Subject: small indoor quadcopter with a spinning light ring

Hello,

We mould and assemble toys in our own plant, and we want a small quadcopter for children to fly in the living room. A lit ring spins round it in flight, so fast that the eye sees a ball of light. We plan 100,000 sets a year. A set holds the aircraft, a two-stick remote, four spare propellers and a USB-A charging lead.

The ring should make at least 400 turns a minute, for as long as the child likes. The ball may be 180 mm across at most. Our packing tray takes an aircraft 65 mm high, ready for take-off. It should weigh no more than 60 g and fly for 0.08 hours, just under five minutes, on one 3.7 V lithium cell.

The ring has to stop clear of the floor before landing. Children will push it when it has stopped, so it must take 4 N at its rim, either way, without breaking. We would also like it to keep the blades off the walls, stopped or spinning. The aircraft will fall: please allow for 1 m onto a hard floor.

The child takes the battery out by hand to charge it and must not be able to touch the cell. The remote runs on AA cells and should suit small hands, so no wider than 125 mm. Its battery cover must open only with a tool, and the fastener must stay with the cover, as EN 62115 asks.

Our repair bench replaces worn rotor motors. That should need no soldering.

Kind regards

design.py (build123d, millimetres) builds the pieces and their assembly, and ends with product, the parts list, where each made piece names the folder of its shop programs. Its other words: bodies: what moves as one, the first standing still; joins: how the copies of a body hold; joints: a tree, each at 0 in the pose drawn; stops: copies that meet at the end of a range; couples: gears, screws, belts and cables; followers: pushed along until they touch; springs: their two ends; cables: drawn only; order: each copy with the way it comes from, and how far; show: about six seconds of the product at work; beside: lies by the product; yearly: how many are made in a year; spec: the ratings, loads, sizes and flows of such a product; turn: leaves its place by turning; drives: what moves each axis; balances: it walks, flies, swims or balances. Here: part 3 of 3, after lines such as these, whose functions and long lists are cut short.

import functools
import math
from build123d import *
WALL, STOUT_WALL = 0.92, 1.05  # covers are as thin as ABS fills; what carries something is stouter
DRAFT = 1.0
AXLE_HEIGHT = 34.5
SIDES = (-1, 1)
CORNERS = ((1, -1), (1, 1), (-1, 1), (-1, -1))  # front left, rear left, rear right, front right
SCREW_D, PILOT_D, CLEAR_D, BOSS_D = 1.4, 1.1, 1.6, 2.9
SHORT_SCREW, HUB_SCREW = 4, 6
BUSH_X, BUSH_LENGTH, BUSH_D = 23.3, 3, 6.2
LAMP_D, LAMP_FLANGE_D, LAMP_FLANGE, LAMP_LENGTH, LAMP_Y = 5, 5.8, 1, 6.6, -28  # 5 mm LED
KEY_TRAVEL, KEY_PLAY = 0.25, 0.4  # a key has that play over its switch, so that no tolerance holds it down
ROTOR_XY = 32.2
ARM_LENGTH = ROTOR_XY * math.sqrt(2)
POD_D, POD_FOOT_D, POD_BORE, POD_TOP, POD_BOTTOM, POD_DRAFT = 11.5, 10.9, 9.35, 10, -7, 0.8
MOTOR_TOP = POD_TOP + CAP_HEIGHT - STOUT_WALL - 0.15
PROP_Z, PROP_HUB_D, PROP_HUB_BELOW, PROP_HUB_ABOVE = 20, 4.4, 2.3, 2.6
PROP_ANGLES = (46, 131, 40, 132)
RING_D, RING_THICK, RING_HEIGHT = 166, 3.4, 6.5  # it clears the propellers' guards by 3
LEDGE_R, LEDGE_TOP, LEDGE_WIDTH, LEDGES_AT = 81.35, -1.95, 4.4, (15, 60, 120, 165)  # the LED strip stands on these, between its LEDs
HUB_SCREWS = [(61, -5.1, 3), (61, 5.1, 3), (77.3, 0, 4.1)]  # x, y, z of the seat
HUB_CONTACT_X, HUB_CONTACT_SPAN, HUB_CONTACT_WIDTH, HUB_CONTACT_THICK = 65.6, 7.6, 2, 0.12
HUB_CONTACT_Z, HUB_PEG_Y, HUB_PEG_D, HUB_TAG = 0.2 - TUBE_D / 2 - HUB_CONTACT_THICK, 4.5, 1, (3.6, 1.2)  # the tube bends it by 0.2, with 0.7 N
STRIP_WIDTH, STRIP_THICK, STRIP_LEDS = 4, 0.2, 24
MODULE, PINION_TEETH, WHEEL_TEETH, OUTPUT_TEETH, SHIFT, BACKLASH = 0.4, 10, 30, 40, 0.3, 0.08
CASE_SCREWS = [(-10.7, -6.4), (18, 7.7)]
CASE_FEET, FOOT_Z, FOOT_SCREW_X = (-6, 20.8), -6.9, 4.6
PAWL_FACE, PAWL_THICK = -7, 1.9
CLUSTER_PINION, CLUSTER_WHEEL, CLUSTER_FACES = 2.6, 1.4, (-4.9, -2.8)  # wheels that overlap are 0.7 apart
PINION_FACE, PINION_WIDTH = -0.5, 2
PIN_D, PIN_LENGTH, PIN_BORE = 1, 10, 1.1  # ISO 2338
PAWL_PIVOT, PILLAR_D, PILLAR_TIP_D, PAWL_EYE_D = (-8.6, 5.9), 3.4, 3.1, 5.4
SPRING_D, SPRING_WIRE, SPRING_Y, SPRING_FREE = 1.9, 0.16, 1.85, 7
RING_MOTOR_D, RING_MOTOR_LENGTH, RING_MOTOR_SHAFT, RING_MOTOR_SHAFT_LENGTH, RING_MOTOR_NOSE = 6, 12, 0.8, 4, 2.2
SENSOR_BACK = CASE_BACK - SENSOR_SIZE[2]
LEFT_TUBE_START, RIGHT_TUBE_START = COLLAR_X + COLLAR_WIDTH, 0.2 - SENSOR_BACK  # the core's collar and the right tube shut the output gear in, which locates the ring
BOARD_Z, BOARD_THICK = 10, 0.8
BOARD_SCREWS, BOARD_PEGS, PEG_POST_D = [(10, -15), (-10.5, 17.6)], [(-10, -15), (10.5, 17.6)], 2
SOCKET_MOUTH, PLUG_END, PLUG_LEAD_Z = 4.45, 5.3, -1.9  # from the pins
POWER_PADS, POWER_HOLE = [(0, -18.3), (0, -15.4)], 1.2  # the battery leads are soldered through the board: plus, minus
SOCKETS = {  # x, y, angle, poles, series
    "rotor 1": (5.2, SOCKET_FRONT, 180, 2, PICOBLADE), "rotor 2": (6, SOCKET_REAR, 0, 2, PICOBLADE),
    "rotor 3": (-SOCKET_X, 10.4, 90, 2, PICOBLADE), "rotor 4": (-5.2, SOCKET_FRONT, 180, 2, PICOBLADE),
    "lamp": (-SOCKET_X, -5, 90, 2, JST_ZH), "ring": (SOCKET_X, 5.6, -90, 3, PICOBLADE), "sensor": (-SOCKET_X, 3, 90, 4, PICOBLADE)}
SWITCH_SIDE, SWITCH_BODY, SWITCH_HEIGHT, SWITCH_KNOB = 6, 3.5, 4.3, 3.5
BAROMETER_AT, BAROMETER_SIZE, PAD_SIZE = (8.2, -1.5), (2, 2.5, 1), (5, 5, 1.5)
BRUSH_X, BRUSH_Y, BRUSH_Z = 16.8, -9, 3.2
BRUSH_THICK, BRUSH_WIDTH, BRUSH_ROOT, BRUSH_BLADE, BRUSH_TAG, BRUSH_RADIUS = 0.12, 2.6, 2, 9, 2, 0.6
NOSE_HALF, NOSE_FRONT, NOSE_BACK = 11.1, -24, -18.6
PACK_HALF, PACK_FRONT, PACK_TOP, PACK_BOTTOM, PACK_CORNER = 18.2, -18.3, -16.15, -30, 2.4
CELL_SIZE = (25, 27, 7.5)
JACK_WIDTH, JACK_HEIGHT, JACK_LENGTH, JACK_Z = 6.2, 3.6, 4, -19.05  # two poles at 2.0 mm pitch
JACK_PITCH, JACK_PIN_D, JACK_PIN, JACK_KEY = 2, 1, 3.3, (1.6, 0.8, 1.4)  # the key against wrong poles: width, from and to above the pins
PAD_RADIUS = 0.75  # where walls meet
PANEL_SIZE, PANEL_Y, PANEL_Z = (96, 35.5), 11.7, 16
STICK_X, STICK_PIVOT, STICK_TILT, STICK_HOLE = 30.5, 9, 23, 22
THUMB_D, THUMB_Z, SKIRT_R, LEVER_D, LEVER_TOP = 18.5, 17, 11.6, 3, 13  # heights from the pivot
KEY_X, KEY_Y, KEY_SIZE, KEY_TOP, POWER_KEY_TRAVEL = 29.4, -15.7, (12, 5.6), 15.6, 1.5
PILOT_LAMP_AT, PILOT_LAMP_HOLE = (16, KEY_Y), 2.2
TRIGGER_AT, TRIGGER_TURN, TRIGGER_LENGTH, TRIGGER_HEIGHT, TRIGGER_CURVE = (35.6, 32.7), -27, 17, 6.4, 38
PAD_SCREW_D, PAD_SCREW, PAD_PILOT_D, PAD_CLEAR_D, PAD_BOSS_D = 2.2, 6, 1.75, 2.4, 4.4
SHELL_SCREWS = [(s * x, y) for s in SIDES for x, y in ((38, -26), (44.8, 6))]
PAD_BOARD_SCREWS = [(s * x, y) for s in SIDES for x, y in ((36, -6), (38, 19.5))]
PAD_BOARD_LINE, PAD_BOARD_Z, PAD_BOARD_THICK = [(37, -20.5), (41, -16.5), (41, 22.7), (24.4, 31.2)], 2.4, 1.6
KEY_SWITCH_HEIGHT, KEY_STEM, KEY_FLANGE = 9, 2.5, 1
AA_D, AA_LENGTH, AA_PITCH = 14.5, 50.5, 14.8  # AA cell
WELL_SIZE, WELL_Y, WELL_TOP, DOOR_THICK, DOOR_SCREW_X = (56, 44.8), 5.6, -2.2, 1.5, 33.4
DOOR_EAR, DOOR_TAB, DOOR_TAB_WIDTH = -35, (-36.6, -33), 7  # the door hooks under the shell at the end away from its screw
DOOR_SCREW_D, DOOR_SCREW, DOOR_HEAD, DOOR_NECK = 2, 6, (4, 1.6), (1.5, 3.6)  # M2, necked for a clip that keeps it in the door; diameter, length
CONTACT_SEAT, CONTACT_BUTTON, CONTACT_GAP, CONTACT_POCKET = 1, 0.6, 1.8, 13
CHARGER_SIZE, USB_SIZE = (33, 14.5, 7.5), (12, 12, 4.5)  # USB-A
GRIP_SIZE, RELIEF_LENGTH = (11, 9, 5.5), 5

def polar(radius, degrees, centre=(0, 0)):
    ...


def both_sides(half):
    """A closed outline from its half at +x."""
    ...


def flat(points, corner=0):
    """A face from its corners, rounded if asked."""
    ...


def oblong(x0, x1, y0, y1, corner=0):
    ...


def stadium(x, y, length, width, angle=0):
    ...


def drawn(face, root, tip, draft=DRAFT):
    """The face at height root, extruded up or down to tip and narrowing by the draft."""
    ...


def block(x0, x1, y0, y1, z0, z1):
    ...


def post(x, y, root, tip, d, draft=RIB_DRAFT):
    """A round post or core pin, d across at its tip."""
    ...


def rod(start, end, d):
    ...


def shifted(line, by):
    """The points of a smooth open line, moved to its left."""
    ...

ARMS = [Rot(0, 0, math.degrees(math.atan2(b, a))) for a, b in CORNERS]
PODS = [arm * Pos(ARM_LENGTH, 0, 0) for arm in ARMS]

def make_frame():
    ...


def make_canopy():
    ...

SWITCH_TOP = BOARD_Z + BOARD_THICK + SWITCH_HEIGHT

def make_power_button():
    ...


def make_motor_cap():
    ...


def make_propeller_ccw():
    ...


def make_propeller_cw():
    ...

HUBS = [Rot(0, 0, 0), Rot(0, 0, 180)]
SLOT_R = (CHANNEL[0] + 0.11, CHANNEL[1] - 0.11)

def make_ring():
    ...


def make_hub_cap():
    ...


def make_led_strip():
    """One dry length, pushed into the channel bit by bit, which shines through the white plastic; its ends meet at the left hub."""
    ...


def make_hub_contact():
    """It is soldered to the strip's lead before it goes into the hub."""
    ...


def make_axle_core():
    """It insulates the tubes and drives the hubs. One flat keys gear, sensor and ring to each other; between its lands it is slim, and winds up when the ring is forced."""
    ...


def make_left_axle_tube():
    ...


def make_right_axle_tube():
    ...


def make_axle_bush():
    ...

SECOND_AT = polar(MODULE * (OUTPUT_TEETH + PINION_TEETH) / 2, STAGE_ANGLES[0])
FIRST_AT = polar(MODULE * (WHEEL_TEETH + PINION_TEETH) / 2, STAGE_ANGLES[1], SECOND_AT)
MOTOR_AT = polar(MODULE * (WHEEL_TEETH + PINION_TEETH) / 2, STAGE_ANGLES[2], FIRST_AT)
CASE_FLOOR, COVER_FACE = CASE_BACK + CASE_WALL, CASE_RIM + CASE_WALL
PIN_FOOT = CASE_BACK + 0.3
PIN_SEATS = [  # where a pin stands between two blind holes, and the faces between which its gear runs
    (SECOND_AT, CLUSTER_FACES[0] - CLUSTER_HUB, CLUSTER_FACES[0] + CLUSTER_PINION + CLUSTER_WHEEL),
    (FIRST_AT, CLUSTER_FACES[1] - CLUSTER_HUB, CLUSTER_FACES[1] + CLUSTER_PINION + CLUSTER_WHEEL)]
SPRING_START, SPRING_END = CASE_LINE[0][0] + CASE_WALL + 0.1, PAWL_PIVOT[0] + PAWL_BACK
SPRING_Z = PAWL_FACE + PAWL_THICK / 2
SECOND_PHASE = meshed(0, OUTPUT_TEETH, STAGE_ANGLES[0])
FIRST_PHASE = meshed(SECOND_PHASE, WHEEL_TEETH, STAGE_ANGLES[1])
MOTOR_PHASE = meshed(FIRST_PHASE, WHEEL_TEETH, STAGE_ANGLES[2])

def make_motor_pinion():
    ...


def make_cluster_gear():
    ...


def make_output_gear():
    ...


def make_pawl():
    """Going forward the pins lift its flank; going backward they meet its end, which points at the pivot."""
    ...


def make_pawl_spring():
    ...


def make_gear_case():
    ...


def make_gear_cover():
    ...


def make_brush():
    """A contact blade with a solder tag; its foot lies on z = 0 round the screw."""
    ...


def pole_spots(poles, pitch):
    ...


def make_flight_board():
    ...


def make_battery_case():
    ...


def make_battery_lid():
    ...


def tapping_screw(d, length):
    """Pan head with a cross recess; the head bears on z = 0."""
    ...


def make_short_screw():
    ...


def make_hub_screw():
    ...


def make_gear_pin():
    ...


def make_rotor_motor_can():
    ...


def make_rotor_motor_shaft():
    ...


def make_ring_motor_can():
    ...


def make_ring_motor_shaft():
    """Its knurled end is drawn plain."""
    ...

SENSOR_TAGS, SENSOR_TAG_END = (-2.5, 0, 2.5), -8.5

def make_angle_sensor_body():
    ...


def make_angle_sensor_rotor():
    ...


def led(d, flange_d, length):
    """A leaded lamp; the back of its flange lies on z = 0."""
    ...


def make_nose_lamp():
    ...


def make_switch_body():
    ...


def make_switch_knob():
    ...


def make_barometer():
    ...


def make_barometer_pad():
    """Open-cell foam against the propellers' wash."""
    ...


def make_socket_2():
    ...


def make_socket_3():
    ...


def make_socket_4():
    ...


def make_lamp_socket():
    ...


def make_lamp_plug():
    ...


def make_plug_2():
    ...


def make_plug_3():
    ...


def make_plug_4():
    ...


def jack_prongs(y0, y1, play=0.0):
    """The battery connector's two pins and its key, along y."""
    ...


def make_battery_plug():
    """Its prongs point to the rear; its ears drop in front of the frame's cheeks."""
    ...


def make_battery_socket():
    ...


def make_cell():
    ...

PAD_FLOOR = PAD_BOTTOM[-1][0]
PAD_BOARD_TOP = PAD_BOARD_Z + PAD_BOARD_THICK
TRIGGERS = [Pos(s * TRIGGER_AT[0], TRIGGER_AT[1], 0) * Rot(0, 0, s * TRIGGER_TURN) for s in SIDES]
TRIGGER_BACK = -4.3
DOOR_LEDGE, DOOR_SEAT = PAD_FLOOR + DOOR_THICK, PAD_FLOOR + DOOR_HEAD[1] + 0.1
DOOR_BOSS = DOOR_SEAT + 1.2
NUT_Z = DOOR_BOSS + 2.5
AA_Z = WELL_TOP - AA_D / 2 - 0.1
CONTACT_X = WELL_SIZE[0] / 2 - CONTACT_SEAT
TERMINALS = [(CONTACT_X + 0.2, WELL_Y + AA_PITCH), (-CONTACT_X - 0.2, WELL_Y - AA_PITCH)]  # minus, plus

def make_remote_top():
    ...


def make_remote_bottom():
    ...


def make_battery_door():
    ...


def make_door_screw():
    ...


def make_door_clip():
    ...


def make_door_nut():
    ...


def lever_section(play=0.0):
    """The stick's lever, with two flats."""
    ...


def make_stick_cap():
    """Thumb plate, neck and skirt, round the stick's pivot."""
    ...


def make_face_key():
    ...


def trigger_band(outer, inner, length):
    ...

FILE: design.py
def make_shoulder_key():
    top = TRIGGER_HEIGHT + 0.2
    with BuildPart() as key:
        add([drawn(trigger_band(1.1, TRIGGER_BACK + 0.5, TRIGGER_LENGTH), 0.2, top), drawn(trigger_band(TRIGGER_BACK + 1.3, TRIGGER_BACK - 0.1, TRIGGER_LENGTH + 2.6), 0.2, top)])
        add([post(*polar(TRIGGER_CURVE + 1, 90 + angle, (0, -TRIGGER_CURVE)), 0.2, top, 1.1, DRAFT) for angle in (-11.3, 0, 11.3)])
        add(drawn(trigger_band(-0.2, TRIGGER_BACK + 1.2, TRIGGER_LENGTH - 2.6), 0.2, top - 1.2), mode=Mode.SUBTRACT)
    return key.part


def make_remote_board():
    with BuildPart() as board:
        add(drawn(flat(both_sides(PAD_BOARD_LINE)), 0, PAD_BOARD_THICK, 0))
        with Locations(*PAD_BOARD_SCREWS):
            Hole(PAD_CLEAR_D / 2)
        with Locations(*TERMINALS):
            Hole(0.75)
        with Locations(*[(PILOT_LAMP_AT[0] + s * 1.27, PILOT_LAMP_AT[1]) for s in SIDES]):
            Hole(0.45)
    return board.part


def make_remote_screw():
    return tapping_screw(PAD_SCREW_D, PAD_SCREW)


def make_stick_body():
    """Gimbal with two potentiometers and a press switch, round its pivot."""
    foot = PAD_BOARD_TOP - STICK_PIVOT
    with BuildPart() as body:
        add([block(-5.5, 5.5, -5.5, 5.5, foot, 2.6), block(-4, 4, -7.5, -5.5, foot, 2.6), block(-7.5, -5.5, -4, 4, foot, 2.6), block(5.5, 8.5, -2.5, 2.5, foot, foot + 2.5)])
        add([Solid.make_sphere(2.55), Solid.make_cone(1.8, 3.2, 2.7)], mode=Mode.SUBTRACT)
    return body.part


def make_stick_lever():
    with BuildPart() as lever:
        Sphere(2.5)
        add([post(0, 0, 0, 6, LEVER_D, 0), drawn(lever_section(), 6, LEVER_TOP, 0)])
    return lever.part


def key_switch_body(travel):
    half = SWITCH_SIDE / 2
    with BuildPart() as body:
        add(block(-half, half, -half, half, 0, SWITCH_BODY + travel))
        add(block(-1.3, 1.3, -1.3, 1.3, SWITCH_BODY + travel, SWITCH_BODY - 1), mode=Mode.SUBTRACT)
    return body.part


def key_switch_knob(travel):
    half = KEY_STEM / 2
    with BuildPart() as knob:
        add(block(-half, half, -half, half, SWITCH_BODY - 0.9 + travel, KEY_SWITCH_HEIGHT))
    return knob.part


def make_start_switch_body():
    return key_switch_body(KEY_TRAVEL)


def make_start_switch_knob():
    return key_switch_knob(KEY_TRAVEL)


def make_power_switch_body():
    return key_switch_body(POWER_KEY_TRAVEL)


def make_power_switch_knob():
    return key_switch_knob(POWER_KEY_TRAVEL)


def make_side_switch_body():
    with BuildPart() as body:
        add(block(-2.3, 2.3, TRIGGER_BACK - 5.7, TRIGGER_BACK - 2.2, 0, 1.8))
        add(block(-1, 1, TRIGGER_BACK - 3.9, TRIGGER_BACK - 2.2, 0.35, 1.45), mode=Mode.SUBTRACT)
    return body.part


def make_side_switch_knob():
    with BuildPart() as knob:
        add(block(-0.95, 0.95, TRIGGER_BACK - 3.5, TRIGGER_BACK - 0.1, 0.4, 1.4))
    return knob.part


def make_pilot_lamp():
    with BuildPart() as lamp:
        add(led(3, 3.8, 5))
        add([post(s * 1.27, 0, -3, -5.2, 0.5, 0) for s in SIDES])
    return lamp.part


def cell_contact(spring_at, button_at, tag):
    """A plate with barbed edges in the plane x = 0, which faces +x: a button, a conical spring or both. The spring is a hollow cone of its fitted length."""
    spots = [y for y in (spring_at, button_at) if y is not None]
    half, high = max(spots) + (AA_PITCH - CONTACT_GAP) / 2, AA_D / 2
    spring = 2 * CONTACT_X - AA_LENGTH - CONTACT_BUTTON
    with BuildPart() as contact:
        add([block(-0.4, 0, -half, half, -high, high), *(block(-CONTACT_SEAT, 0, s * half, s * (half - 1), PAD_RADIUS - high, high - PAD_RADIUS) for s in SIDES)])
        if spring_at is not None:
            add(Solid.make_cone(3.5, 2, spring, Plane((0, spring_at, 0), z_dir=(1, 0, 0))))
            add(Solid.make_cone(3, 1.5, spring, Plane((0, spring_at, 0), z_dir=(1, 0, 0))), mode=Mode.SUBTRACT)
        if button_at is not None:
            add(rod((0, button_at, 0), (CONTACT_BUTTON, button_at, 0), 4.5))
        if tag:
            add(block(-0.4, 0, -0.6, 0.6, high, PAD_BOARD_TOP + 0.8 - AA_Z))
    return contact.part


def make_link_contact():
    return cell_contact(-AA_PITCH / 2, AA_PITCH / 2, False)


def make_minus_contact():
    return cell_contact(0, None, True)


def make_plus_contact():
    return cell_contact(None, 0, True)


def make_aa_cell():
    with BuildPart() as cell:
        add([post(0, 0, 0, AA_LENGTH - 1, AA_D - 0.3, 0), post(0, 0, 0, AA_LENGTH, 5, 0)])
    return cell.part


# ---- Charging lead; each end lies along +x from where its cable leaves ----


def relief(z):
    return [rod((k * RELIEF_LENGTH / 4, 0, z), ((k + 1) * RELIEF_LENGTH / 4, 0, z), d) for k, d in enumerate((3.2, 2.6, 4.4, 3.4))]


def make_charger_housing():
    length, width, thick = CHARGER_SIZE
    with BuildPart() as housing:
        add(drawn(oblong(RELIEF_LENGTH, RELIEF_LENGTH + length, -width / 2, width / 2, 2), 0, thick, 0))
        fillet(housing.edges().group_by(Axis.Z)[-1] + housing.edges().group_by(Axis.Z)[0], 1.2)
        add(drawn(stadium(RELIEF_LENGTH + length / 2 + 4, 0, length, width - 5), thick, thick - 0.3, 0), mode=Mode.SUBTRACT)
        add(relief(thick / 2))
    return housing.part


def make_charger_usb_shell():
    length, width, thick = USB_SIZE
    x, z = RELIEF_LENGTH + CHARGER_SIZE[0], CHARGER_SIZE[2] / 2
    with BuildPart() as shell:
        add(block(x, x + length, -width / 2, width / 2, z - thick / 2, z + thick / 2))
        add(block(x + 3, x + length, 0.3 - width / 2, width / 2 - 0.3, z, z + thick / 2 - 0.3), mode=Mode.SUBTRACT)
        add([block(x + 5, x + 7, s * 1.7, s * 4.2, z, z + thick) for s in SIDES], mode=Mode.SUBTRACT)
    return shell.part


def make_charger_grip():
    length, width, thick = GRIP_SIZE
    with BuildPart() as grip:
        add(drawn(flat([(RELIEF_LENGTH, -2.6), (RELIEF_LENGTH + 4, -width / 2), (RELIEF_LENGTH + length, -width / 2), (RELIEF_LENGTH + length, width / 2), (RELIEF_LENGTH + 4, width / 2), (RELIEF_LENGTH, 2.6)], 0.6), 0, thick, 0))
        add(relief(thick / 2))
    return grip.part


def make_charger_plug():
    """Its pins go into the pack's socket, two poles at 2.0 mm pitch."""
    x, z, half, high = RELIEF_LENGTH + GRIP_SIZE[0], GRIP_SIZE[2] / 2, JACK_WIDTH / 2, JACK_HEIGHT / 2
    with BuildPart() as part:
        add(block(x, x + 4, -half, half, z - high, z + high))
        add([Pos(x + 4, 0, z) * Rot(0, 0, -90) * prong for prong in jack_prongs(0, JACK_PIN)])
    return part.part


# ---- Assembly ----

CRAFT = Pos(0, 0, AXLE_HEIGHT)
GEARBOX = CRAFT * Location(Plane.YZ)
ROTORS = [CRAFT * Pos(a * ROTOR_XY, b * ROTOR_XY, 0) for a, b in CORNERS]
BOARD = CRAFT * Pos(0, 0, BOARD_Z)
BOARD_TOP = BOARD * Pos(0, 0, BOARD_THICK)
OUTWARD = [CRAFT * hub * Location(Plane.YZ) for hub in HUBS]
BRUSHES = [CRAFT * Pos(s * BRUSH_X, BRUSH_Y, BRUSH_Z) for s in SIDES]
PLUG_AT = {name: BOARD * Pos(x, y, 0) * Rot(0, 0, angle) for name, (x, y, angle, *_) in SOCKETS.items()}
TWO_POLES = ["rotor 1", "rotor 2", "rotor 3", "rotor 4"]
CELL_AT = CRAFT * Pos(0, 0, PACK_BOTTOM + WALL)
# The rest of the set lies in a row in front of the aircraft
ROW = Rot(0, 0, 26) * Pos(0, -120, 0)
REMOTE = ROW * Pos(-42, 0, -PAD_FLOOR)
REMOTE_BOARD_TOP = REMOTE * Pos(0, 0, PAD_BOARD_TOP)
STICKS = [REMOTE * Pos(s * STICK_X, PANEL_Y, STICK_PIVOT) for s in SIDES]
KEYS = [REMOTE * Pos(s * KEY_X, KEY_Y, 0) for s in SIDES]
ON_BOARD = Pos(0, 0, PAD_BOARD_TOP)
WELL = REMOTE * Pos(0, WELL_Y, AA_Z)
DOOR_BOLT = REMOTE * Pos(DOOR_SCREW_X, WELL_Y, 0)
SPARES = [ROW * Pos(x, 18, PROP_HUB_BELOW) * Rot(0, 0, 90) for x in (20, 30, 42, 52)]
CHARGER = ROW * Pos(108, 34, 0) * Rot(0, 0, -58)
CHARGER_END = ROW * Pos(64, 18, 0) * Rot(0, 0, 66)

if __name__ == "__main__":
    cap, can, shaft, screw, hub_screw = make_motor_cap(), make_rotor_motor_can(), make_rotor_motor_shaft(), make_short_screw(), make_hub_screw()
    clockwise, anticlockwise, hub_cap, cluster, pin = make_propeller_cw(), make_propeller_ccw(), make_hub_cap(), make_cluster_gear(), make_gear_pin()
    bush, brush, hub_contact, socket_2, plug_2 = make_axle_bush(), make_brush(), make_hub_contact(), make_socket_2(), make_plug_2()
    remote_screw, face_key, shoulder_key, stick_cap, stick_body, stick_lever = make_remote_screw(), make_face_key(), make_shoulder_key(), make_stick_cap(), make_stick_body(), make_stick_lever()
    side_body, side_knob, link, aa_cell = make_side_switch_body(), make_side_switch_knob(), make_link_contact(), make_aa_cell()
    assembly = Compound(children=[
        CRAFT * make_frame(),  # Frame-1
        CRAFT * make_canopy(),  # Canopy-1
        CRAFT * make_power_button(),  # Power button-1
        CRAFT * Pos(0, LAMP_Y, 0) * Rot(90, 0, 0) * make_nose_lamp(),  # Nose lamp-1
        *[CRAFT * pod * Pos(0, 0, POD_TOP) * cap for pod in PODS],  # Motor cap
        *[rotor * Pos(0, 0, MOTOR_TOP) * can for rotor in ROTORS],  # Rotor motor can
        *[rotor * Pos(0, 0, MOTOR_TOP) * shaft for rotor in ROTORS],  # Rotor motor shaft
        *[ROTORS[k] * Pos(0, 0, PROP_Z) * Rot(0, 0, PROP_ANGLES[k]) * clockwise for k in (0, 2)],  # Propeller CW
        *[ROTORS[k] * Pos(0, 0, PROP_Z) * Rot(0, 0, PROP_ANGLES[k]) * anticlockwise for k in (1, 3)],  # Propeller CCW
        CRAFT * make_ring(),  # Ring-1
        CRAFT * Pos(0, 0, LEDGE_TOP + STRIP_WIDTH / 2) * make_led_strip(),  # LED strip-1
        *[CRAFT * hub * Pos(HUB_CONTACT_X, 0, HUB_CONTACT_Z) * hub_contact for hub in HUBS],  # Hub contact
        *[CRAFT * hub * hub_cap for hub in HUBS],  # Hub cap
        *[CRAFT * hub * Pos(*at) * hub_screw for hub in HUBS for at in HUB_SCREWS],  # Hub screw
        CRAFT * make_axle_core(),  # Axle core-1
        OUTWARD[0] * Pos(0, 0, LEFT_TUBE_START) * make_left_axle_tube(),  # Left axle tube-1
        OUTWARD[1] * Pos(0, 0, RIGHT_TUBE_START) * make_right_axle_tube(),  # Right axle tube-1
        *[way * Pos(0, 0, BUSH_X) * bush for way in OUTWARD],  # Axle bush
        GEARBOX * make_gear_case(),  # Gear case-1
        GEARBOX * make_gear_cover(),  # Gear cover-1
        GEARBOX * make_output_gear(),  # Output gear-1
        GEARBOX * Pos(*SECOND_AT, CLUSTER_FACES[0]) * Rot(0, 0, SECOND_PHASE) * cluster,  # Cluster gear-1
        GEARBOX * Pos(*FIRST_AT, CLUSTER_FACES[1]) * Rot(0, 0, FIRST_PHASE) * cluster,  # Cluster gear-2
        GEARBOX * Pos(*MOTOR_AT, PINION_FACE) * Rot(0, 0, MOTOR_PHASE) * make_motor_pinion(),  # Motor pinion-1
        *[GEARBOX * Pos(*at, PIN_FOOT) * pin for at, _, _ in PIN_SEATS],  # Gear pin
        GEARBOX * Pos(*PAWL_PIVOT, PAWL_FACE) * make_pawl(),  # Pawl-1
        GEARBOX * Pos(SPRING_START, SPRING_Y, SPRING_Z) * Rot(0, 90, 0) * make_pawl_spring(),  # Pawl spring-1

        GEARBOX * Pos(*MOTOR_AT, COVER_FACE) * Rot(180, 0, 0) * make_ring_motor_can(),  # Ring motor can-1
        GEARBOX * Pos(*MOTOR_AT, COVER_FACE) * Rot(180, 0, 0) * make_ring_motor_shaft(),  # Ring motor shaft-1
        GEARBOX * make_angle_sensor_body(),  # Angle sensor body-1
        GEARBOX * make_angle_sensor_rotor(),  # Angle sensor rotor-1
        *[GEARBOX * Pos(*at, COVER_FACE) * screw for at in CASE_SCREWS],  # Short screw
        *[CRAFT * Pos(FOOT_SCREW_X, y, FOOT_Z + STOUT_WALL) * screw for y in CASE_FEET],  # Short screw
        *[at * Pos(0, 0, BRUSH_THICK) * screw for at in BRUSHES],  # Short screw
        *[BOARD_TOP * Pos(*at) * screw for at in BOARD_SCREWS],  # Short screw
        *[at * brush for at in BRUSHES],  # Brush
        BOARD * make_flight_board(),  # Flight board-1
        BOARD_TOP * make_switch_body(),  # Switch body-1
        BOARD_TOP * make_switch_knob(),  # Switch knob-1
        BOARD_TOP * Pos(*BAROMETER_AT) * make_barometer(),  # Barometer-1
        BOARD_TOP * Pos(*BAROMETER_AT, BAROMETER_SIZE[2]) * make_barometer_pad(),  # Barometer pad-1
        *[PLUG_AT[name] * socket_2 for name in TWO_POLES],  # Socket 2-pole
        *[PLUG_AT[name] * plug_2 for name in TWO_POLES],  # Plug 2-pole
        PLUG_AT["lamp"] * make_lamp_socket(),  # Lamp socket-1
        PLUG_AT["lamp"] * make_lamp_plug(),  # Lamp plug-1
        PLUG_AT["ring"] * make_socket_3(),  # Socket 3-pole-1
        PLUG_AT["ring"] * make_plug_3(),  # Plug 3-pole-1
        PLUG_AT["sensor"] * make_socket_4(),  # Socket 4-pole-1
        PLUG_AT["sensor"] * make_plug_4(),  # Plug 4-pole-1
        CRAFT * Pos(0, 0, JACK_Z) * make_battery_plug(),  # Battery plug-1
        CRAFT * Pos(0, 0, JACK_Z) * make_battery_socket(),  # Battery socket-1
        CRAFT * make_battery_case(),  # Battery case-1
        CRAFT * make_battery_lid(),  # Battery lid-1
        CELL_AT * make_cell(),  # Cell-1
        *[at * clockwise for at in SPARES[::2]],  # Propeller CW
        *[at * anticlockwise for at in SPARES[1::2]],  # Propeller CCW
        REMOTE * make_remote_bottom(),  # Remote bottom-1
        REMOTE * make_remote_top(),  # Remote top-1
        REMOTE * make_battery_door(),  # Battery door-1
        REMOTE * Pos(0, 0, PAD_BOARD_Z) * make_remote_board(),  # Remote board-1
        *[at * stick_body for at in STICKS],  # Stick body
        *[at * stick_lever for at in STICKS],  # Stick lever
        *[at * stick_cap for at in STICKS],  # Stick cap
        *[at * face_key for at in KEYS],  # Face key
        *[REMOTE * at * shoulder_key for at in TRIGGERS],  # Shoulder key
        *[REMOTE * at * ON_BOARD * side_body for at in TRIGGERS],  # Side switch body
        *[REMOTE * at * ON_BOARD * side_knob for at in TRIGGERS],  # Side switch knob
        KEYS[0] * ON_BOARD * make_start_switch_body(),  # Start switch body-1
        KEYS[0] * ON_BOARD * make_start_switch_knob(),  # Start switch knob-1
        KEYS[1] * ON_BOARD * make_power_switch_body(),  # Power switch body-1
        KEYS[1] * ON_BOARD * make_power_switch_knob(),  # Power switch knob-1
        REMOTE_BOARD_TOP * Pos(*PILOT_LAMP_AT, 3.1) * make_pilot_lamp(),  # Pilot lamp-1
        WELL * Pos(-CONTACT_X, AA_PITCH / 2, 0) * link,  # Link contact-1
        WELL * Pos(CONTACT_X, -AA_PITCH / 2, 0) * Rot(0, 180, 0) * link,  # Link contact-2
        WELL * Pos(CONTACT_X, AA_PITCH, 0) * Rot(0, 0, 180) * make_minus_contact(),  # Minus contact-1
        WELL * Pos(-CONTACT_X, -AA_PITCH, 0) * make_plus_contact(),  # Plus contact-1
        *[WELL * Pos(way * (CONTACT_X - CONTACT_BUTTON - AA_LENGTH), row * AA_PITCH, 0) * Rot(0, 90 * way, 0) * aa_cell for row, way in ((1, -1), (0, 1), (-1, -1))],  # AA cell
        *[REMOTE_BOARD_TOP * Pos(*at) * remote_screw for at in PAD_BOARD_SCREWS],  # Remote screw
        *[REMOTE * Pos(*at, -1.5) * Rot(180, 0, 0) * remote_screw for at in SHELL_SCREWS],  # Remote screw
        DOOR_BOLT * Pos(0, 0, DOOR_SEAT) * Rot(180, 0, 0) * make_door_screw(),  # Door screw-1
        DOOR_BOLT * Pos(0, 0, DOOR_BOSS) * make_door_clip(),  # Door clip-1
        DOOR_BOLT * Pos(0, 0, NUT_Z) * make_door_nut(),  # Door nut-1
        CHARGER * make_charger_housing(),  # Charger housing-1
        CHARGER * make_charger_usb_shell(),  # Charger USB shell-1
        CHARGER_END * make_charger_grip(),  # Charger grip-1
        CHARGER_END * make_charger_plug(),  # Charger plug-1
    ])


WHITE, DARK, BLACK = "white plastic", "#454545 plastic", "#1c1c1c plastic"
UP, DOWN, LEFT, RIGHT = (0, 0, 1), (0, 0, -1), (1, 0, 0), (-1, 0, 0)
ROTOR_MOTOR = "coreless motor 7 x 20, shaft 1, 3.7 V, 48000 rpm, 0.7 ohm, half of them CW (red and blue wires) and half CCW (white and black)"
RING_MOTOR = "coreless motor 6 x 12, knurled shaft 0.8, 3.7 V, 48000 rpm, 4 ohm"
ANGLE_SENSOR = "hollow-shaft potentiometer 10k, endless, 11 x 12, bore for a flatted shaft 4 x 3.5"
TACT_SWITCH = "tactile switch 6 x 6 x 4.3, surface mount, 1.6 N"
STICK = "thumb stick unit, two 10k potentiometers, self-centring, with press switch"
START_SWITCH = "key switch with square stem, 6 mm, 9 high, momentary, 1.6 N"
POWER_SWITCH = "key switch with square stem, 6 mm, 9 high, self-locking, 0.1 A"
SIDE_SWITCH = "tactile switch 4.6 x 3.5, side push, surface mount, 1.6 N"
CHARGING_LEAD = "USB charging lead for one lithium cell, 4.2 V 0.35 A, keyed 2.0 mm plug"
PROPELLERS = ["Propeller CW-1", "Propeller CCW-1", "Propeller CW-2", "Propeller CCW-2"]


def spot(place, x=0, y=0, z=0):
    return [round(v, 3) for v in (place * Pos(x, y, z)).position]


def way(place, x=0, y=0, z=0):
    return [round(v, 4) for v in (place * Pos(x, y, z)).position - place.position]


def copies(name, *numbers):
    return [f"{name}-{k}" for k in numbers]


def made(name, material, finish, **more):
    return {name: {"folder": name.lower().replace(" ", "_"), "material": material, "finish": finish, **more}}


def bought(name, what, material, finish, grams, **more):
    return {name: {"bought": what, "material": material, "finish": finish, "grams": grams, **more}}


def put(names, side=None, travel=20):
    return {"put": [names] if isinstance(names, str) else names, **({"from": side, "travel": travel} if side else {})}


def key(name, at, axis, travel):
    return {"name": name, "type": "slide", "on": "body", "moves": name, "at": at, "axis": axis, "range": [0, travel]}


def hinge(name, at, axis, **more):
    return {"name": name, "type": "hinge", "on": "body", "moves": name, "at": at, "axis": axis, **more}


def lead(finish, d, place, start, points, *ends, body="body"):
    """A lead that leaves its first point along start and passes its last ones along ends."""
    ways = [start, *(Vector(b) - Vector(a) for a, b in zip(points, points[2:]))][:len(points) - len(ends)]
    return {"d": d, "finish": f"{finish} pvc", "through": [[body, spot(place, *p), way(place, *Vector(w).normalized())] for p, w in zip(points, [*ways, *ends])]}


def to_plug(finish, d, start, points, name, pole):
    """A lead that rises beside the flight board and turns into one pole of a plug."""
    *_, poles, (pitch, *_) = SOCKETS[name]
    at, across = CRAFT.inverse() * PLUG_AT[name], pole_spots(poles, pitch)[pole]
    turn = [spot(at, across, PLUG_END + bend, PLUG_LEAD_Z - bend) for bend in (LEAD_BEND * d, 0)]
    return lead(finish, d, CRAFT, start, [*points, *turn], UP, way(at, y=-1))


def beside(points, by):
    """The way of one lead of a pair."""
    return [(x, y, z) for (x, y), (_, _, z) in zip(shifted([p[:2] for p in points], by), points)]


AXLE_TUBES = ["Left axle tube-1", "Right axle tube-1"]
SOCKET_COPIES = [*copies("Socket 2-pole", 1, 2, 3, 4), "Lamp socket-1", "Socket 3-pole-1", "Socket 4-pole-1"]
PLUG_COPIES = [*copies("Plug 2-pole", 1, 2, 3, 4), "Lamp plug-1", "Plug 3-pole-1", "Plug 4-pole-1"]
SPARE_COPIES = [*copies("Propeller CW", 3, 4), *copies("Propeller CCW", 3, 4)]
CHARGER_COPIES = ["Charger housing-1", "Charger USB shell-1", "Charger grip-1", "Charger plug-1"]
REMOTE_COPIES = [
    *(f"{name}-1" for name in ("Remote bottom", "Remote top", "Battery door", "Door screw", "Door clip", "Door nut", "Remote board", "Start switch body", "Start switch knob", "Power switch body", "Power switch knob", "Pilot lamp", "Minus contact", "Plus contact")),
    *(f"{name}-{k}" for name in ("Stick body", "Stick lever", "Stick cap", "Face key", "Shoulder key", "Side switch body", "Link contact") for k in (1, 2)),
    *copies("AA cell", 1, 2, 3), *copies("Remote screw", *range(1, 9))]

# Rails: VBAT, 3.7 V from the cell, 4.6 A hovering and 8.9 A at most, by the battery plug and two 22 AWG leads soldered to the board; the cell's protection trips at 15 A.
# VSW, 0.35 A: VBAT behind the latch Q6, which the power button sets and the controller holds by Q7 until the next press. +3V0, 60 mA: from VSW by the regulator.
# Rotor motors, 1.3 A each hovering and 1.8 A flat out: low-side transistors Q1 to Q4, plugs "rotor 1" to "rotor 4", leads in the arms.
# Rotors 1 and 3 take the clockwise motor, with red on plus; rotors 2 and 4 the anticlockwise one, with white on plus.
# Each has a shunt and an amplifier, 1 V an ampere, by which the controller limits it to 2 A, also at the start and on a full cell of 4.2 V, and cuts all four when one stalls. The remote's start key cuts them too.
# Ring motor, 0.6 A: a bridge switched by its diagonals, which lets it coast between pulses and brakes it with both lines high, poles 2 and 3 of plug "ring". Angle sensor: +3V0, wiper to the controller, poles 2 to 4 of plug "sensor".
# LED strip, 0.24 A: VSW by a resetting fuse of 0.5 A, pole 1 of plug "ring", the left brush, tube and hub contact; back by the right ones, pole 1 of plug "sensor" and Q5.
# Nose lamp, 15 mA: VSW, plug "lamp" (1.5 mm pitch, the others 1.25), switched by Q5 too.
# Remote: 4.5 V from three AA cells through a resetting fuse, its latching switch and a diode, 30 mA.
LEAD_D, FINE_D, POWER_D, LEAD_BEND = 0.7, 0.5, 1.5, 3.2  # 28, 32 and 22 AWG; the radius at a plug, in diameters
# The leads' ways
IN_ARM = [(2.3, -3.5), (0.4, -5.7), (-3.7, -4.4), (-8, -4.4), (-12, -4.4)]  # from the pod's axis, z
ARM_TO_PLUG = [[(21, -22, -2.5), (15.5, -20, 1.5), (7.5, -21.5, 2.5)], [(19, 21, -2.5), (16.5, 21, -1.5), (9, 23.5, 2)], [(-21.5, 20.5, -3), (-17.5, 14.5, 0), (-18, 11.5, 2.5)], [(-21.5, -22, -4), (-14, -19.5, -1), (-8.5, -22, 1.5)]]
LAMP_WAY = [(-2.5, -22.5, 0.5), (-8, -20.5, 2), (-12.5, -16, 3.5), (-12, -11.5, 5), (-14, -7, 4)]
MOTOR_WAY = [(17, 10.5, 3.5), (18.5, 8.5, 2.5), (19, 6, 3.5)]
BRUSH_WAYS = [[(17, -7.5, 6), (17, -3.5, 7), (17.5, 4, 4.5)], [(-15, -7, 5.5), (-12, 0.5, 5.5), (-15, 4, 4)]]
SENSOR_WAYS = [[(-11.5, -0.5, -10.5), (-16, 5, -4.5), (-17, 5, 2)], [(-11.5, 2, -10), (-13.5, 5, -5), (-16, 6, 1.5)], [(-12.5, 3.5, -10), (-14, 4.5, -6), (-15.5, 5.5, 2.5)]]
BATTERY_WAYS = [[(2, -21, -13.5), (7.5, -22, -3.5), (1, -19, 6)], [(-2, -20.5, -13.5), (-7.5, -17, -3), (-1, -15.5, 6.5)]]  # slack, so that the plug is fitted before the board
PACK_WAY = [(15.7, -11.5, -24.5), (12.5, -7, -20.5), (5.5, -8, -19.5)]
HUB_WAY = [(72.5, 4, -0.5), (76.5, 3.4, 0.9)]
CABLES = []
for k, arm in enumerate(ARMS):
    for pole, s in enumerate(SIDES):
        middle = [*(spot(arm, ARM_LENGTH + along, 0, z) for along, z in IN_ARM), *ARM_TO_PLUG[k]]
        CABLES.append(to_plug((("red", "blue"), ("white", "black"))[k % 2][pole], LEAD_D, DOWN, beside(middle, -s * 0.55 * LEAD_D), f"rotor {k + 1}", pole))
for pole, (s, finish) in enumerate(zip(SIDES, ("red", "black"))):
    CABLES += [
        lead(finish, POWER_D, CRAFT, UP, [(-s * JACK_PITCH / 2, NOSE_BACK - 2, JACK_Z + JACK_HEIGHT / 2), *BATTERY_WAYS[pole], (*POWER_PADS[pole], BOARD_Z)], UP),
        lead(finish, POWER_D, CRAFT, (-s, 0, 0), [(-s * x, y, z) for x, y, z in ((CELL_SIZE[0] / 2 - 2, -15.2, -27.3), *PACK_WAY, (1.5, PACK_FRONT + JACK_LENGTH, JACK_Z))], (0, -1, 0)),
        to_plug(finish, FINE_D, (0, 1, 0), [(s * 1.27, LAMP_Y + 3, 0), *beside(LAMP_WAY, -s * FINE_D)], "lamp", pole),
        to_plug(("red", "blue")[pole], FINE_D, LEFT, [(COVER_FACE + RING_MOTOR_LENGTH - 0.4, MOTOR_AT[0] + s, MOTOR_AT[1]), *beside(MOTOR_WAY, s * FINE_D)], "ring", pole + 1),
        to_plug(finish, FINE_D, (0, 1, 0), [(-s * BRUSH_X, BRUSH_Y - BRUSH_ROOT - BRUSH_RADIUS, BRUSH_Z + BRUSH_TAG - FINE_D / 2), *BRUSH_WAYS[pole]], ("ring", "sensor")[pole], 0),
        lead(finish, FINE_D, CRAFT * HUBS[pole], LEFT, [(HUB_CONTACT_X + 2.5, HUB_PEG_Y - 0.3, HUB_CONTACT_Z + HUB_CONTACT_THICK + FINE_D / 2), *HUB_WAY, (SLOT_R[0], 3.1, 0.9)], LEFT, body="ring")]
for pole, (y, finish) in enumerate(zip(SENSOR_TAGS, ("red", "yellow", "black"))):
    CABLES.append(to_plug(finish, FINE_D, DOWN, [(SENSOR_BACK + 0.1, y, SENSOR_TAG_END), *SENSOR_WAYS[pole]], "sensor", pole + 1))
# The charging lead has two cores in one sheath, and is drawn as one cable
CABLES.append(lead("black", 1.5, ROW, way(ROW.inverse() * CHARGER, x=-1),
                   [spot(ROW.inverse() * CHARGER, z=CHARGER_SIZE[2] / 2), (98, 38, 2), (88, 24, 0.8), (84, -4, 0.8), (70, -14, 0.8), (60, 2, 1.2), spot(ROW.inverse() * CHARGER_END, z=GRIP_SIZE[2] / 2)], way(ROW.inverse() * CHARGER_END, x=1)))

product = {
    "name": "Toy quadcopter with a spinning light ring",
    "yearly": 100000,
    "pieces": {
        **made("Frame", "ABS", DARK), **made("Canopy", "ABS", WHITE), **made("Power button", "ABS", WHITE), **made("Motor cap", "ABS", WHITE),
        **made("Propeller CW", "PP", BLACK), **made("Propeller CCW", "PP", BLACK),
        **made("Ring", "ABS", WHITE), **made("Hub cap", "ABS", WHITE),
        **made("Axle core", "PA6-GF30", "black plastic"), **made("Hub contact", "phosphor bronze", "bronze", flexible=True),
        **made("Left axle tube", "aluminium 6061-T6", "nickel"), **made("Right axle tube", "aluminium 6061-T6", "nickel"), **made("Axle bush", "acetal (POM)", WHITE),
        **made("Gear case", "PA6", DARK), **made("Gear cover", "PA6", DARK),
        **made("Output gear", "PA6", WHITE), **made("Cluster gear", "acetal (POM)", WHITE), **made("Motor pinion", "PA6", WHITE),
        **made("Pawl", "acetal (POM)", WHITE), **made("Pawl spring", "stainless steel 304", "steel"),
        **made("Brush", "phosphor bronze", "bronze", flexible=True),
        **made("Flight board", "FR4", "green"), **made("Barometer pad", "foam", "black foam"),
        **made("Battery case", "ABS", DARK), **made("Battery lid", "ABS", DARK),
        "Short screw": {"bought": f"TAPPING {SCREW_D}x{SHORT_SCREW}", "finish": "nickel"},
        "Hub screw": {"bought": f"TAPPING {SCREW_D}x{HUB_SCREW}", "finish": "nickel"},
        "Gear pin": {"bought": f"ISO2338 {PIN_D}x{PIN_LENGTH}"},
        **bought("Rotor motor can", ROTOR_MOTOR, "steel, nickel plated", "nickel", 3.15),
        **bought("Rotor motor shaft", ROTOR_MOTOR, "stainless steel", "steel", 0.15),
        **bought("Ring motor can", RING_MOTOR, "steel, nickel plated", "nickel", 1.33),
        **bought("Ring motor shaft", RING_MOTOR, "stainless steel", "steel", 0.07),
        **bought("Angle sensor body", ANGLE_SENSOR, "pbt", "black plastic", 0.3),
        **bought("Angle sensor rotor", ANGLE_SENSOR, "pom", WHITE, 0.06),
        **bought("Switch body", TACT_SWITCH, "pa6", "black plastic", 0.25),
        **bought("Switch knob", TACT_SWITCH, "pom", "grey plastic", 0.025),
        **bought("Barometer", "barometer BMP280, LGA-8", "steel lid on laminate", "steel", 0.01),
        **bought("Nose lamp", "LED 5 mm, short dome, warm white, 3 V 20 mA", "epoxy", "#e8b070 plastic", 0.2),
        **bought("LED strip", "flexible LED strip 4 mm, 24 colour-changing LEDs with resistors, 3.7 V 0.24 A", "polyimide and copper", "light grey plastic", 0.9, flexible=True),
        **bought("Cell", "lithium polymer pouch cell 752530, 3.7 V, 380 mAh, 25 C, with 15 A protection board and thermistor", "foil pouch, lithium polymer", "silver foil", 9.7),
        **bought("Battery plug", "battery connector 2-pole 2.0 mm, keyed, 1 mm pins, 9 A, 15 A for seconds", "pa6 with tinned brass contacts", WHITE, 0.2),
        **bought("Battery socket", "battery connector 2-pole 2.0 mm, keyed, receptacle for 1 mm pins, 9 A, 15 A for seconds", "pa6 with tinned brass contacts", WHITE, 0.2),
        **{k: v for n in (2, 3, 4) for k, v in {**bought(f"Socket {n}-pole", f"shrouded header {n}-pole 1.25 mm, side entry, 2 A", "pa6 with tinned brass contacts", WHITE, 0.025 * n),
                                                 **bought(f"Plug {n}-pole", f"crimp plug {n}-pole 1.25 mm, 2 A", "pa6 with tinned brass contacts", WHITE, 0.015 * n)}.items()},
        **bought("Lamp socket", "shrouded header 2-pole 1.5 mm, JST ZH, side entry, 1 A", "pa6 with tinned brass contacts", WHITE, 0.06),
        **bought("Lamp plug", "crimp plug 2-pole 1.5 mm, JST ZH, 1 A", "pa6 with tinned brass contacts", WHITE, 0.035),
        **made("Remote top", "ABS", BLACK), **made("Remote bottom", "ABS", BLACK, set=True),
        **{k: v for name in ("Battery door", "Stick cap", "Face key", "Shoulder key") for k, v in made(name, "ABS", BLACK).items()},
        **made("Remote board", "FR4", "green"),
        "Remote screw": {"bought": f"TAPPING {PAD_SCREW_D}x{PAD_SCREW}", "finish": "nickel"},
        **bought("Door screw", "captive pan head screw M2 x 6, neck 1.5 x 3.6", "steel, nickel plated", "nickel", 0.23,
                 threads=[{"male": True, "d": DOOR_SCREW_D, "pitch": 0.4, "from": [0, 0, -DOOR_NECK[1]], "to": [0, 0, -DOOR_SCREW]}]),
        "Door clip": {"bought": f"DIN6799 {DOOR_NECK[0]}"}, "Door nut": {"bought": f"ISO4032 M{DOOR_SCREW_D}"},
        "AA cell": {"bought": "CELL AA"},
        **bought("Stick body", STICK, "steel and pa6", "steel", 2), **bought("Stick lever", STICK, "pom", BLACK, 0.2),
        **bought("Start switch body", START_SWITCH, "pa6", BLACK, 0.25), **bought("Start switch knob", START_SWITCH, "pom", "grey plastic", 0.05),
        **bought("Power switch body", POWER_SWITCH, "pa6", BLACK, 0.3), **bought("Power switch knob", POWER_SWITCH, "pom", WHITE, 0.04),
        **bought("Side switch body", SIDE_SWITCH, "pa6", BLACK, 0.06), **bought("Side switch knob", SIDE_SWITCH, "pom", WHITE, 0.005),
        **bought("Pilot lamp", "LED 3 mm red, 2 V 5 mA", "epoxy", "red plastic", 0.08),
        **bought("Link contact", "AA battery contact, dual, spring and button", "steel, nickel plated", "nickel", 1.4),
        **bought("Minus contact", "AA battery contact, spring, with solder tag", "steel, nickel plated", "nickel", 0.9),
        **bought("Plus contact", "AA battery contact, button, with solder tag", "steel, nickel plated", "nickel", 0.8),
        **bought("Charger housing", CHARGING_LEAD, "abs", BLACK, 4), **bought("Charger USB shell", CHARGING_LEAD, "steel, nickel plated", "nickel", 1.5),
        **bought("Charger grip", CHARGING_LEAD, "pvc", BLACK, 0.7), **bought("Charger plug", CHARGING_LEAD, "pa6", WHITE, 0.15),
    },
    "bodies": {
        "body": ["Frame-1"],  # it also takes what stands still in the rest of the set, which is not fixed to the aircraft
        "ring": ["Ring-1", "LED strip-1", "Axle core-1", "Output gear-1", "Angle sensor rotor-1", *copies("Hub cap", 1, 2), *copies("Hub contact", 1, 2), *AXLE_TUBES, *copies("Hub screw", *range(1, 7))],
        **{f"rotor {k}": [f"Rotor motor shaft-{k}", name] for k, name in enumerate(PROPELLERS, 1)},
        "second gear": ["Cluster gear-1"], "first gear": ["Cluster gear-2"], "ring motor": ["Ring motor shaft-1", "Motor pinion-1"],
        "pawl": ["Pawl-1"], "power button": ["Power button-1", "Switch knob-1"],  # this button and the shoulder keys only lie against their switches
        **{f"stick {k}": [f"Stick lever-{k}", f"Stick cap-{k}"] for k in (1, 2)},
        **{f"shoulder key {k}": [f"Shoulder key-{k}", f"Side switch knob-{k}"] for k in (1, 2)},
        "start key": ["Face key-1", "Start switch knob-1"], "power key": ["Face key-2", "Power switch knob-1"],
    },
    "joins": [
        ["Canopy-1", "Frame-1", "snap"], ["Battery plug-1", "Frame-1", "glue"],
        ["Battery lid-1", "Frame-1", "snap"],  # the pack slides on rails, and a thumb frees its latch
        ["Battery lid-1", "Battery case-1", "weld"],  # ultrasonic; the ridge that melts is not drawn
        ["Cell-1", "Battery case-1", "glue"],  # adhesive tape
        ["LED strip-1", "Ring-1", "snap"], *([f"Hub contact-{k}", "Ring-1", "press"] for k in (1, 2)),
        ["Barometer pad-1", "Barometer-1", "glue"],  # only its rim is adhesive, and is pressed down on the board round the sensor; drawn flat
        *([f"Motor cap-{k}", "Frame-1", "snap"] for k in range(1, 5)),
        *([f"Rotor motor can-{k}", "Frame-1", "press"] for k in range(1, 5)),
        *([name, f"Rotor motor shaft-{k}", "press"] for k, name in enumerate(PROPELLERS, 1)),
        ["Ring motor can-1", "Gear cover-1", "glue"], ["Motor pinion-1", "Ring motor shaft-1", "press"],
        *([f"Gear pin-{k}", "Gear case-1", "press"] for k in (1, 2)),  # push fits: the cover's blind holes keep the pins in
        ["Output gear-1", "Axle core-1", "press"], ["Angle sensor rotor-1", "Axle core-1", "press"], ["Angle sensor body-1", "Gear case-1", "press"],  # push fits: flat and pegs key them, and collar and tube keep them on
        ["Switch body-1", "Flight board-1", "solder"], ["Barometer-1", "Flight board-1", "solder"],
        *([name, "Flight board-1", "solder"] for name in SOCKET_COPIES),
        *([*pair, "press"] for pair in zip(PLUG_COPIES, SOCKET_COPIES)),  # the plugs hold by their friction locks and pull out by hand
        *([f"Stick cap-{k}", f"Stick lever-{k}", "press"] for k in (1, 2)),
        ["Face key-1", "Start switch knob-1", "press"], ["Face key-2", "Power switch knob-1", "press"],  # push fits: the upper shell keeps caps and keys on
        *([name, "Remote bottom-1", "press"] for name in (*copies("Link contact", 1, 2), "Minus contact-1", "Plus contact-1")),  # by their barbed edges
        ["Remote bottom-1", "Door nut-1", "stake"], ["Door clip-1", "Door screw-1", "snap"],
        *([name, "Remote board-1", "solder"] for name in (*copies("Stick body", 1, 2), *copies("Side switch body", 1, 2), "Start switch body-1", "Power switch body-1", "Pilot lamp-1", "Minus contact-1", "Plus contact-1")),
    ],
    "joints": [
        hinge("ring", spot(CRAFT), LEFT),  # endless forward, and only in flight; backward the pawl stops it level or upright
        *(hinge(f"rotor {k}", spot(rotor, z=MOTOR_TOP), UP) for k, rotor in enumerate(ROTORS, 1)),
        hinge("second gear", spot(GEARBOX, *SECOND_AT, CLUSTER_FACES[0] + 2), LEFT),
        hinge("first gear", spot(GEARBOX, *FIRST_AT, CLUSTER_FACES[1] + 2), LEFT),
        hinge("ring motor", spot(GEARBOX, *MOTOR_AT, COVER_FACE), LEFT),
        hinge("pawl", spot(GEARBOX, *PAWL_PIVOT, SPRING_Z), LEFT, range=[-25, 0]),
        key("power button", spot(CRAFT, z=SWITCH_TOP), DOWN, KEY_TRAVEL),
        # A stick's gimbal doesn't twist as a ball would, and it also presses down on a switch in its unit (the right one starts the ring)
        *({"name": f"stick {k}", "type": "ball", "on": "body", "moves": f"stick {k}", "at": spot(at), "axis": UP, "range": [-STICK_TILT, STICK_TILT]} for k, at in enumerate(STICKS, 1)),
        *(key(f"shoulder key {k}", spot(REMOTE * at * ON_BOARD, y=TRIGGER_BACK, z=0.9), way(REMOTE * at, y=-1), KEY_TRAVEL) for k, at in enumerate(TRIGGERS, 1)),
        key("start key", spot(KEYS[0] * ON_BOARD, z=KEY_SWITCH_HEIGHT), DOWN, KEY_TRAVEL),
        key("power key", spot(KEYS[1] * ON_BOARD, z=KEY_SWITCH_HEIGHT), DOWN, POWER_KEY_TRAVEL),  # its switch latches down until the next press, inside the unit
    ],
    "stops": [{"joint": "pawl", "at": 0, "between": ["Pawl-1", "Gear case-1"]}],
    "couples": [
        {"follows": "second gear", "drive": "ring", "ratio": -OUTPUT_TEETH / PINION_TEETH, "between": ["Cluster gear-1", "Output gear-1"]},
        {"follows": "first gear", "drive": "second gear", "ratio": -WHEEL_TEETH / PINION_TEETH, "between": ["Cluster gear-2", "Cluster gear-1"]},
        {"follows": "ring motor", "drive": "first gear", "ratio": -WHEEL_TEETH / PINION_TEETH, "between": ["Motor pinion-1", "Cluster gear-2"]},
    ],
    "followers": [{"joint": "pawl", "between": ["Pawl-1", "Output gear-1"], "toward": 1}],
    "springs": [{"copy": "Pawl spring-1", "from": ["body", spot(GEARBOX, SPRING_START, SPRING_Y, SPRING_Z)], "to": ["pawl", spot(GEARBOX, SPRING_END, SPRING_Y, SPRING_Z)]}],
    "drives": [  # a rotor lifts its quarter of the weight at 23,200 rpm with 0.91 mN m, and about 26 g flat out; the ring takes 2.1 mN m at 500 rpm
        *({"joint": f"rotor {k}", "by": [f"Rotor motor can-{k}", f"Rotor motor shaft-{k}"], "rated": 0.00092, "peak": 0.0013, "speed": 27500 * 6} for k in range(1, 5)),
        {"joint": "ring", "by": ["Ring motor can-1", "Ring motor shaft-1"], "rated": 0.004, "peak": 0.012, "speed": 500 * 6},
    ],
    "cables": CABLES,
    "balances": True,
    "order": [
        put("Frame-1"),
        put("Nose lamp-1", UP, 10),
        {"group": "axle", "steps": [
            put("Gear case-1"), put(copies("Gear pin", 1, 2), LEFT, 12),
            {"group": "pawl", "steps": [put("Pawl-1"), put("Pawl spring-1", (0, -1, 0), 4)]}, put("@pawl", LEFT, 12),
            put("Output gear-1", LEFT, 14), put("Cluster gear-1", LEFT, 12), put("Cluster gear-2", LEFT, 12),
            {"group": "cover", "steps": [put("Gear cover-1"), put(["Ring motor can-1", "Ring motor shaft-1"], LEFT, 14), put("Motor pinion-1", RIGHT, 8)]},
            put("@cover", LEFT, 12), put(copies("Short screw", 1, 2), LEFT, 8),
            put("Axle core-1", LEFT, 90), put(["Angle sensor body-1", "Angle sensor rotor-1"], RIGHT, 75),
            put("Left axle tube-1", LEFT, 75), put("Right axle tube-1", RIGHT, 70), put("Axle bush-1", LEFT, 55), put("Axle bush-2", RIGHT, 55)]},
        put("@axle", UP, 30), put(copies("Short screw", 3, 4), UP, 25),
        put(copies("Brush", 1, 2), UP, 15), put(copies("Short screw", 5, 6), UP, 15),
        *(put([f"Rotor motor can-{k}", f"Rotor motor shaft-{k}"], UP) for k in range(1, 5)),
        put(copies("Motor cap", 1, 2, 3, 4), UP),
        {"group": "board", "steps": [
            put("Flight board-1"), put(["Switch body-1", "Switch knob-1"], UP, 6), put("Barometer-1", UP, 6), put("Barometer pad-1", UP, 6),
            put(SOCKET_COPIES, DOWN, 8)]},
        put("Battery plug-1", UP, 30),  # it hangs from the board on its slack leads
        put("@board", UP), put(copies("Short screw", 7, 8), UP, 10),
        *(put(copy, way(PLUG_AT[name], y=1), 4) for name, copy in zip(SOCKETS, PLUG_COPIES)),
        put("Power button-1", UP, 10), put("Canopy-1", UP, 30),
        {"group": "ring", "steps": [put("Ring-1"), put("LED strip-1", DOWN, 10), put(copies("Hub contact", 1, 2), UP, 8)]},
        put("@ring", DOWN, 45), put(copies("Hub cap", 1, 2), UP, 10), put(copies("Hub screw", *range(1, 7)), UP, 10),
        put(PROPELLERS, UP, 10),
        {"group": "pack", "steps": [put("Battery case-1"), put("Cell-1", UP), put("Battery socket-1", UP, 8), put("Battery lid-1", UP, 8)]},
        put("@pack", (0, 1, 0), 55),
        {"group": "remote", "steps": [
            put("Remote bottom-1"), put("Door nut-1", UP, 20),
            {"group": "remote board", "steps": [
                put("Remote board-1"), *(put([f"{name} body-{k}", f"{name} {part}-{k}"], UP, 10) for name, part, k in (
                    ("Stick", "lever", 1), ("Stick", "lever", 2), ("Side switch", "knob", 1), ("Side switch", "knob", 2), ("Start switch", "knob", 1), ("Power switch", "knob", 1))),
                put("Pilot lamp-1", UP, 10)]},
            put("@remote board", UP), put(copies("Remote screw", 1, 2, 3, 4), UP, 10),
            put([*copies("Link contact", 1, 2), "Minus contact-1", "Plus contact-1"], DOWN, 30),
            put([*copies("Stick cap", 1, 2), *copies("Face key", 1, 2), *copies("Shoulder key", 1, 2)], UP),
            put("Remote top-1", UP, 30), put(copies("Remote screw", 5, 6, 7, 8), DOWN, 25),
            put(copies("AA cell", 1, 2, 3), DOWN),
            {"group": "door", "steps": [put("Battery door-1"), put("Door screw-1", DOWN, 8), put("Door clip-1", way(REMOTE, x=-1), 4)]},
            {"put": ["@door"], "turn": {"at": spot(REMOTE, DOOR_EAR, WELL_Y, DOOR_LEDGE), "axis": way(REMOTE, y=1), "angle": 7}, "path": [way(REMOTE, 1.8, 0, -0.2), [0, 0, -10]]}]},
        put("@remote", UP), put(SPARE_COPIES, UP), put(CHARGER_COPIES, UP),
    ],
    "show": [
        {"move": {"power button": KEY_TRAVEL}, "seconds": 0.3},
        {"move": {"power button": 0}, "light": True, "seconds": 0.3},
        {"move": {f"rotor {k}": 1080 * (-1) ** k for k in range(1, 5)}, "seconds": 1.5, "steady": True},
        {"move": {"ring": 720, **{f"rotor {k}": 4680 * (-1) ** k for k in range(1, 5)}}, "seconds": 4, "steady": True},
    ],
    "beside": [*SPARE_COPIES, *CHARGER_COPIES, *REMOTE_COPIES],  # the remote lies there as a whole, with its pieces and cells in it
    "spec": {"grams": 60, "volts": 3.7, "run_hours": 0.08, "size": [RING_D, RING_D, 57]},
}
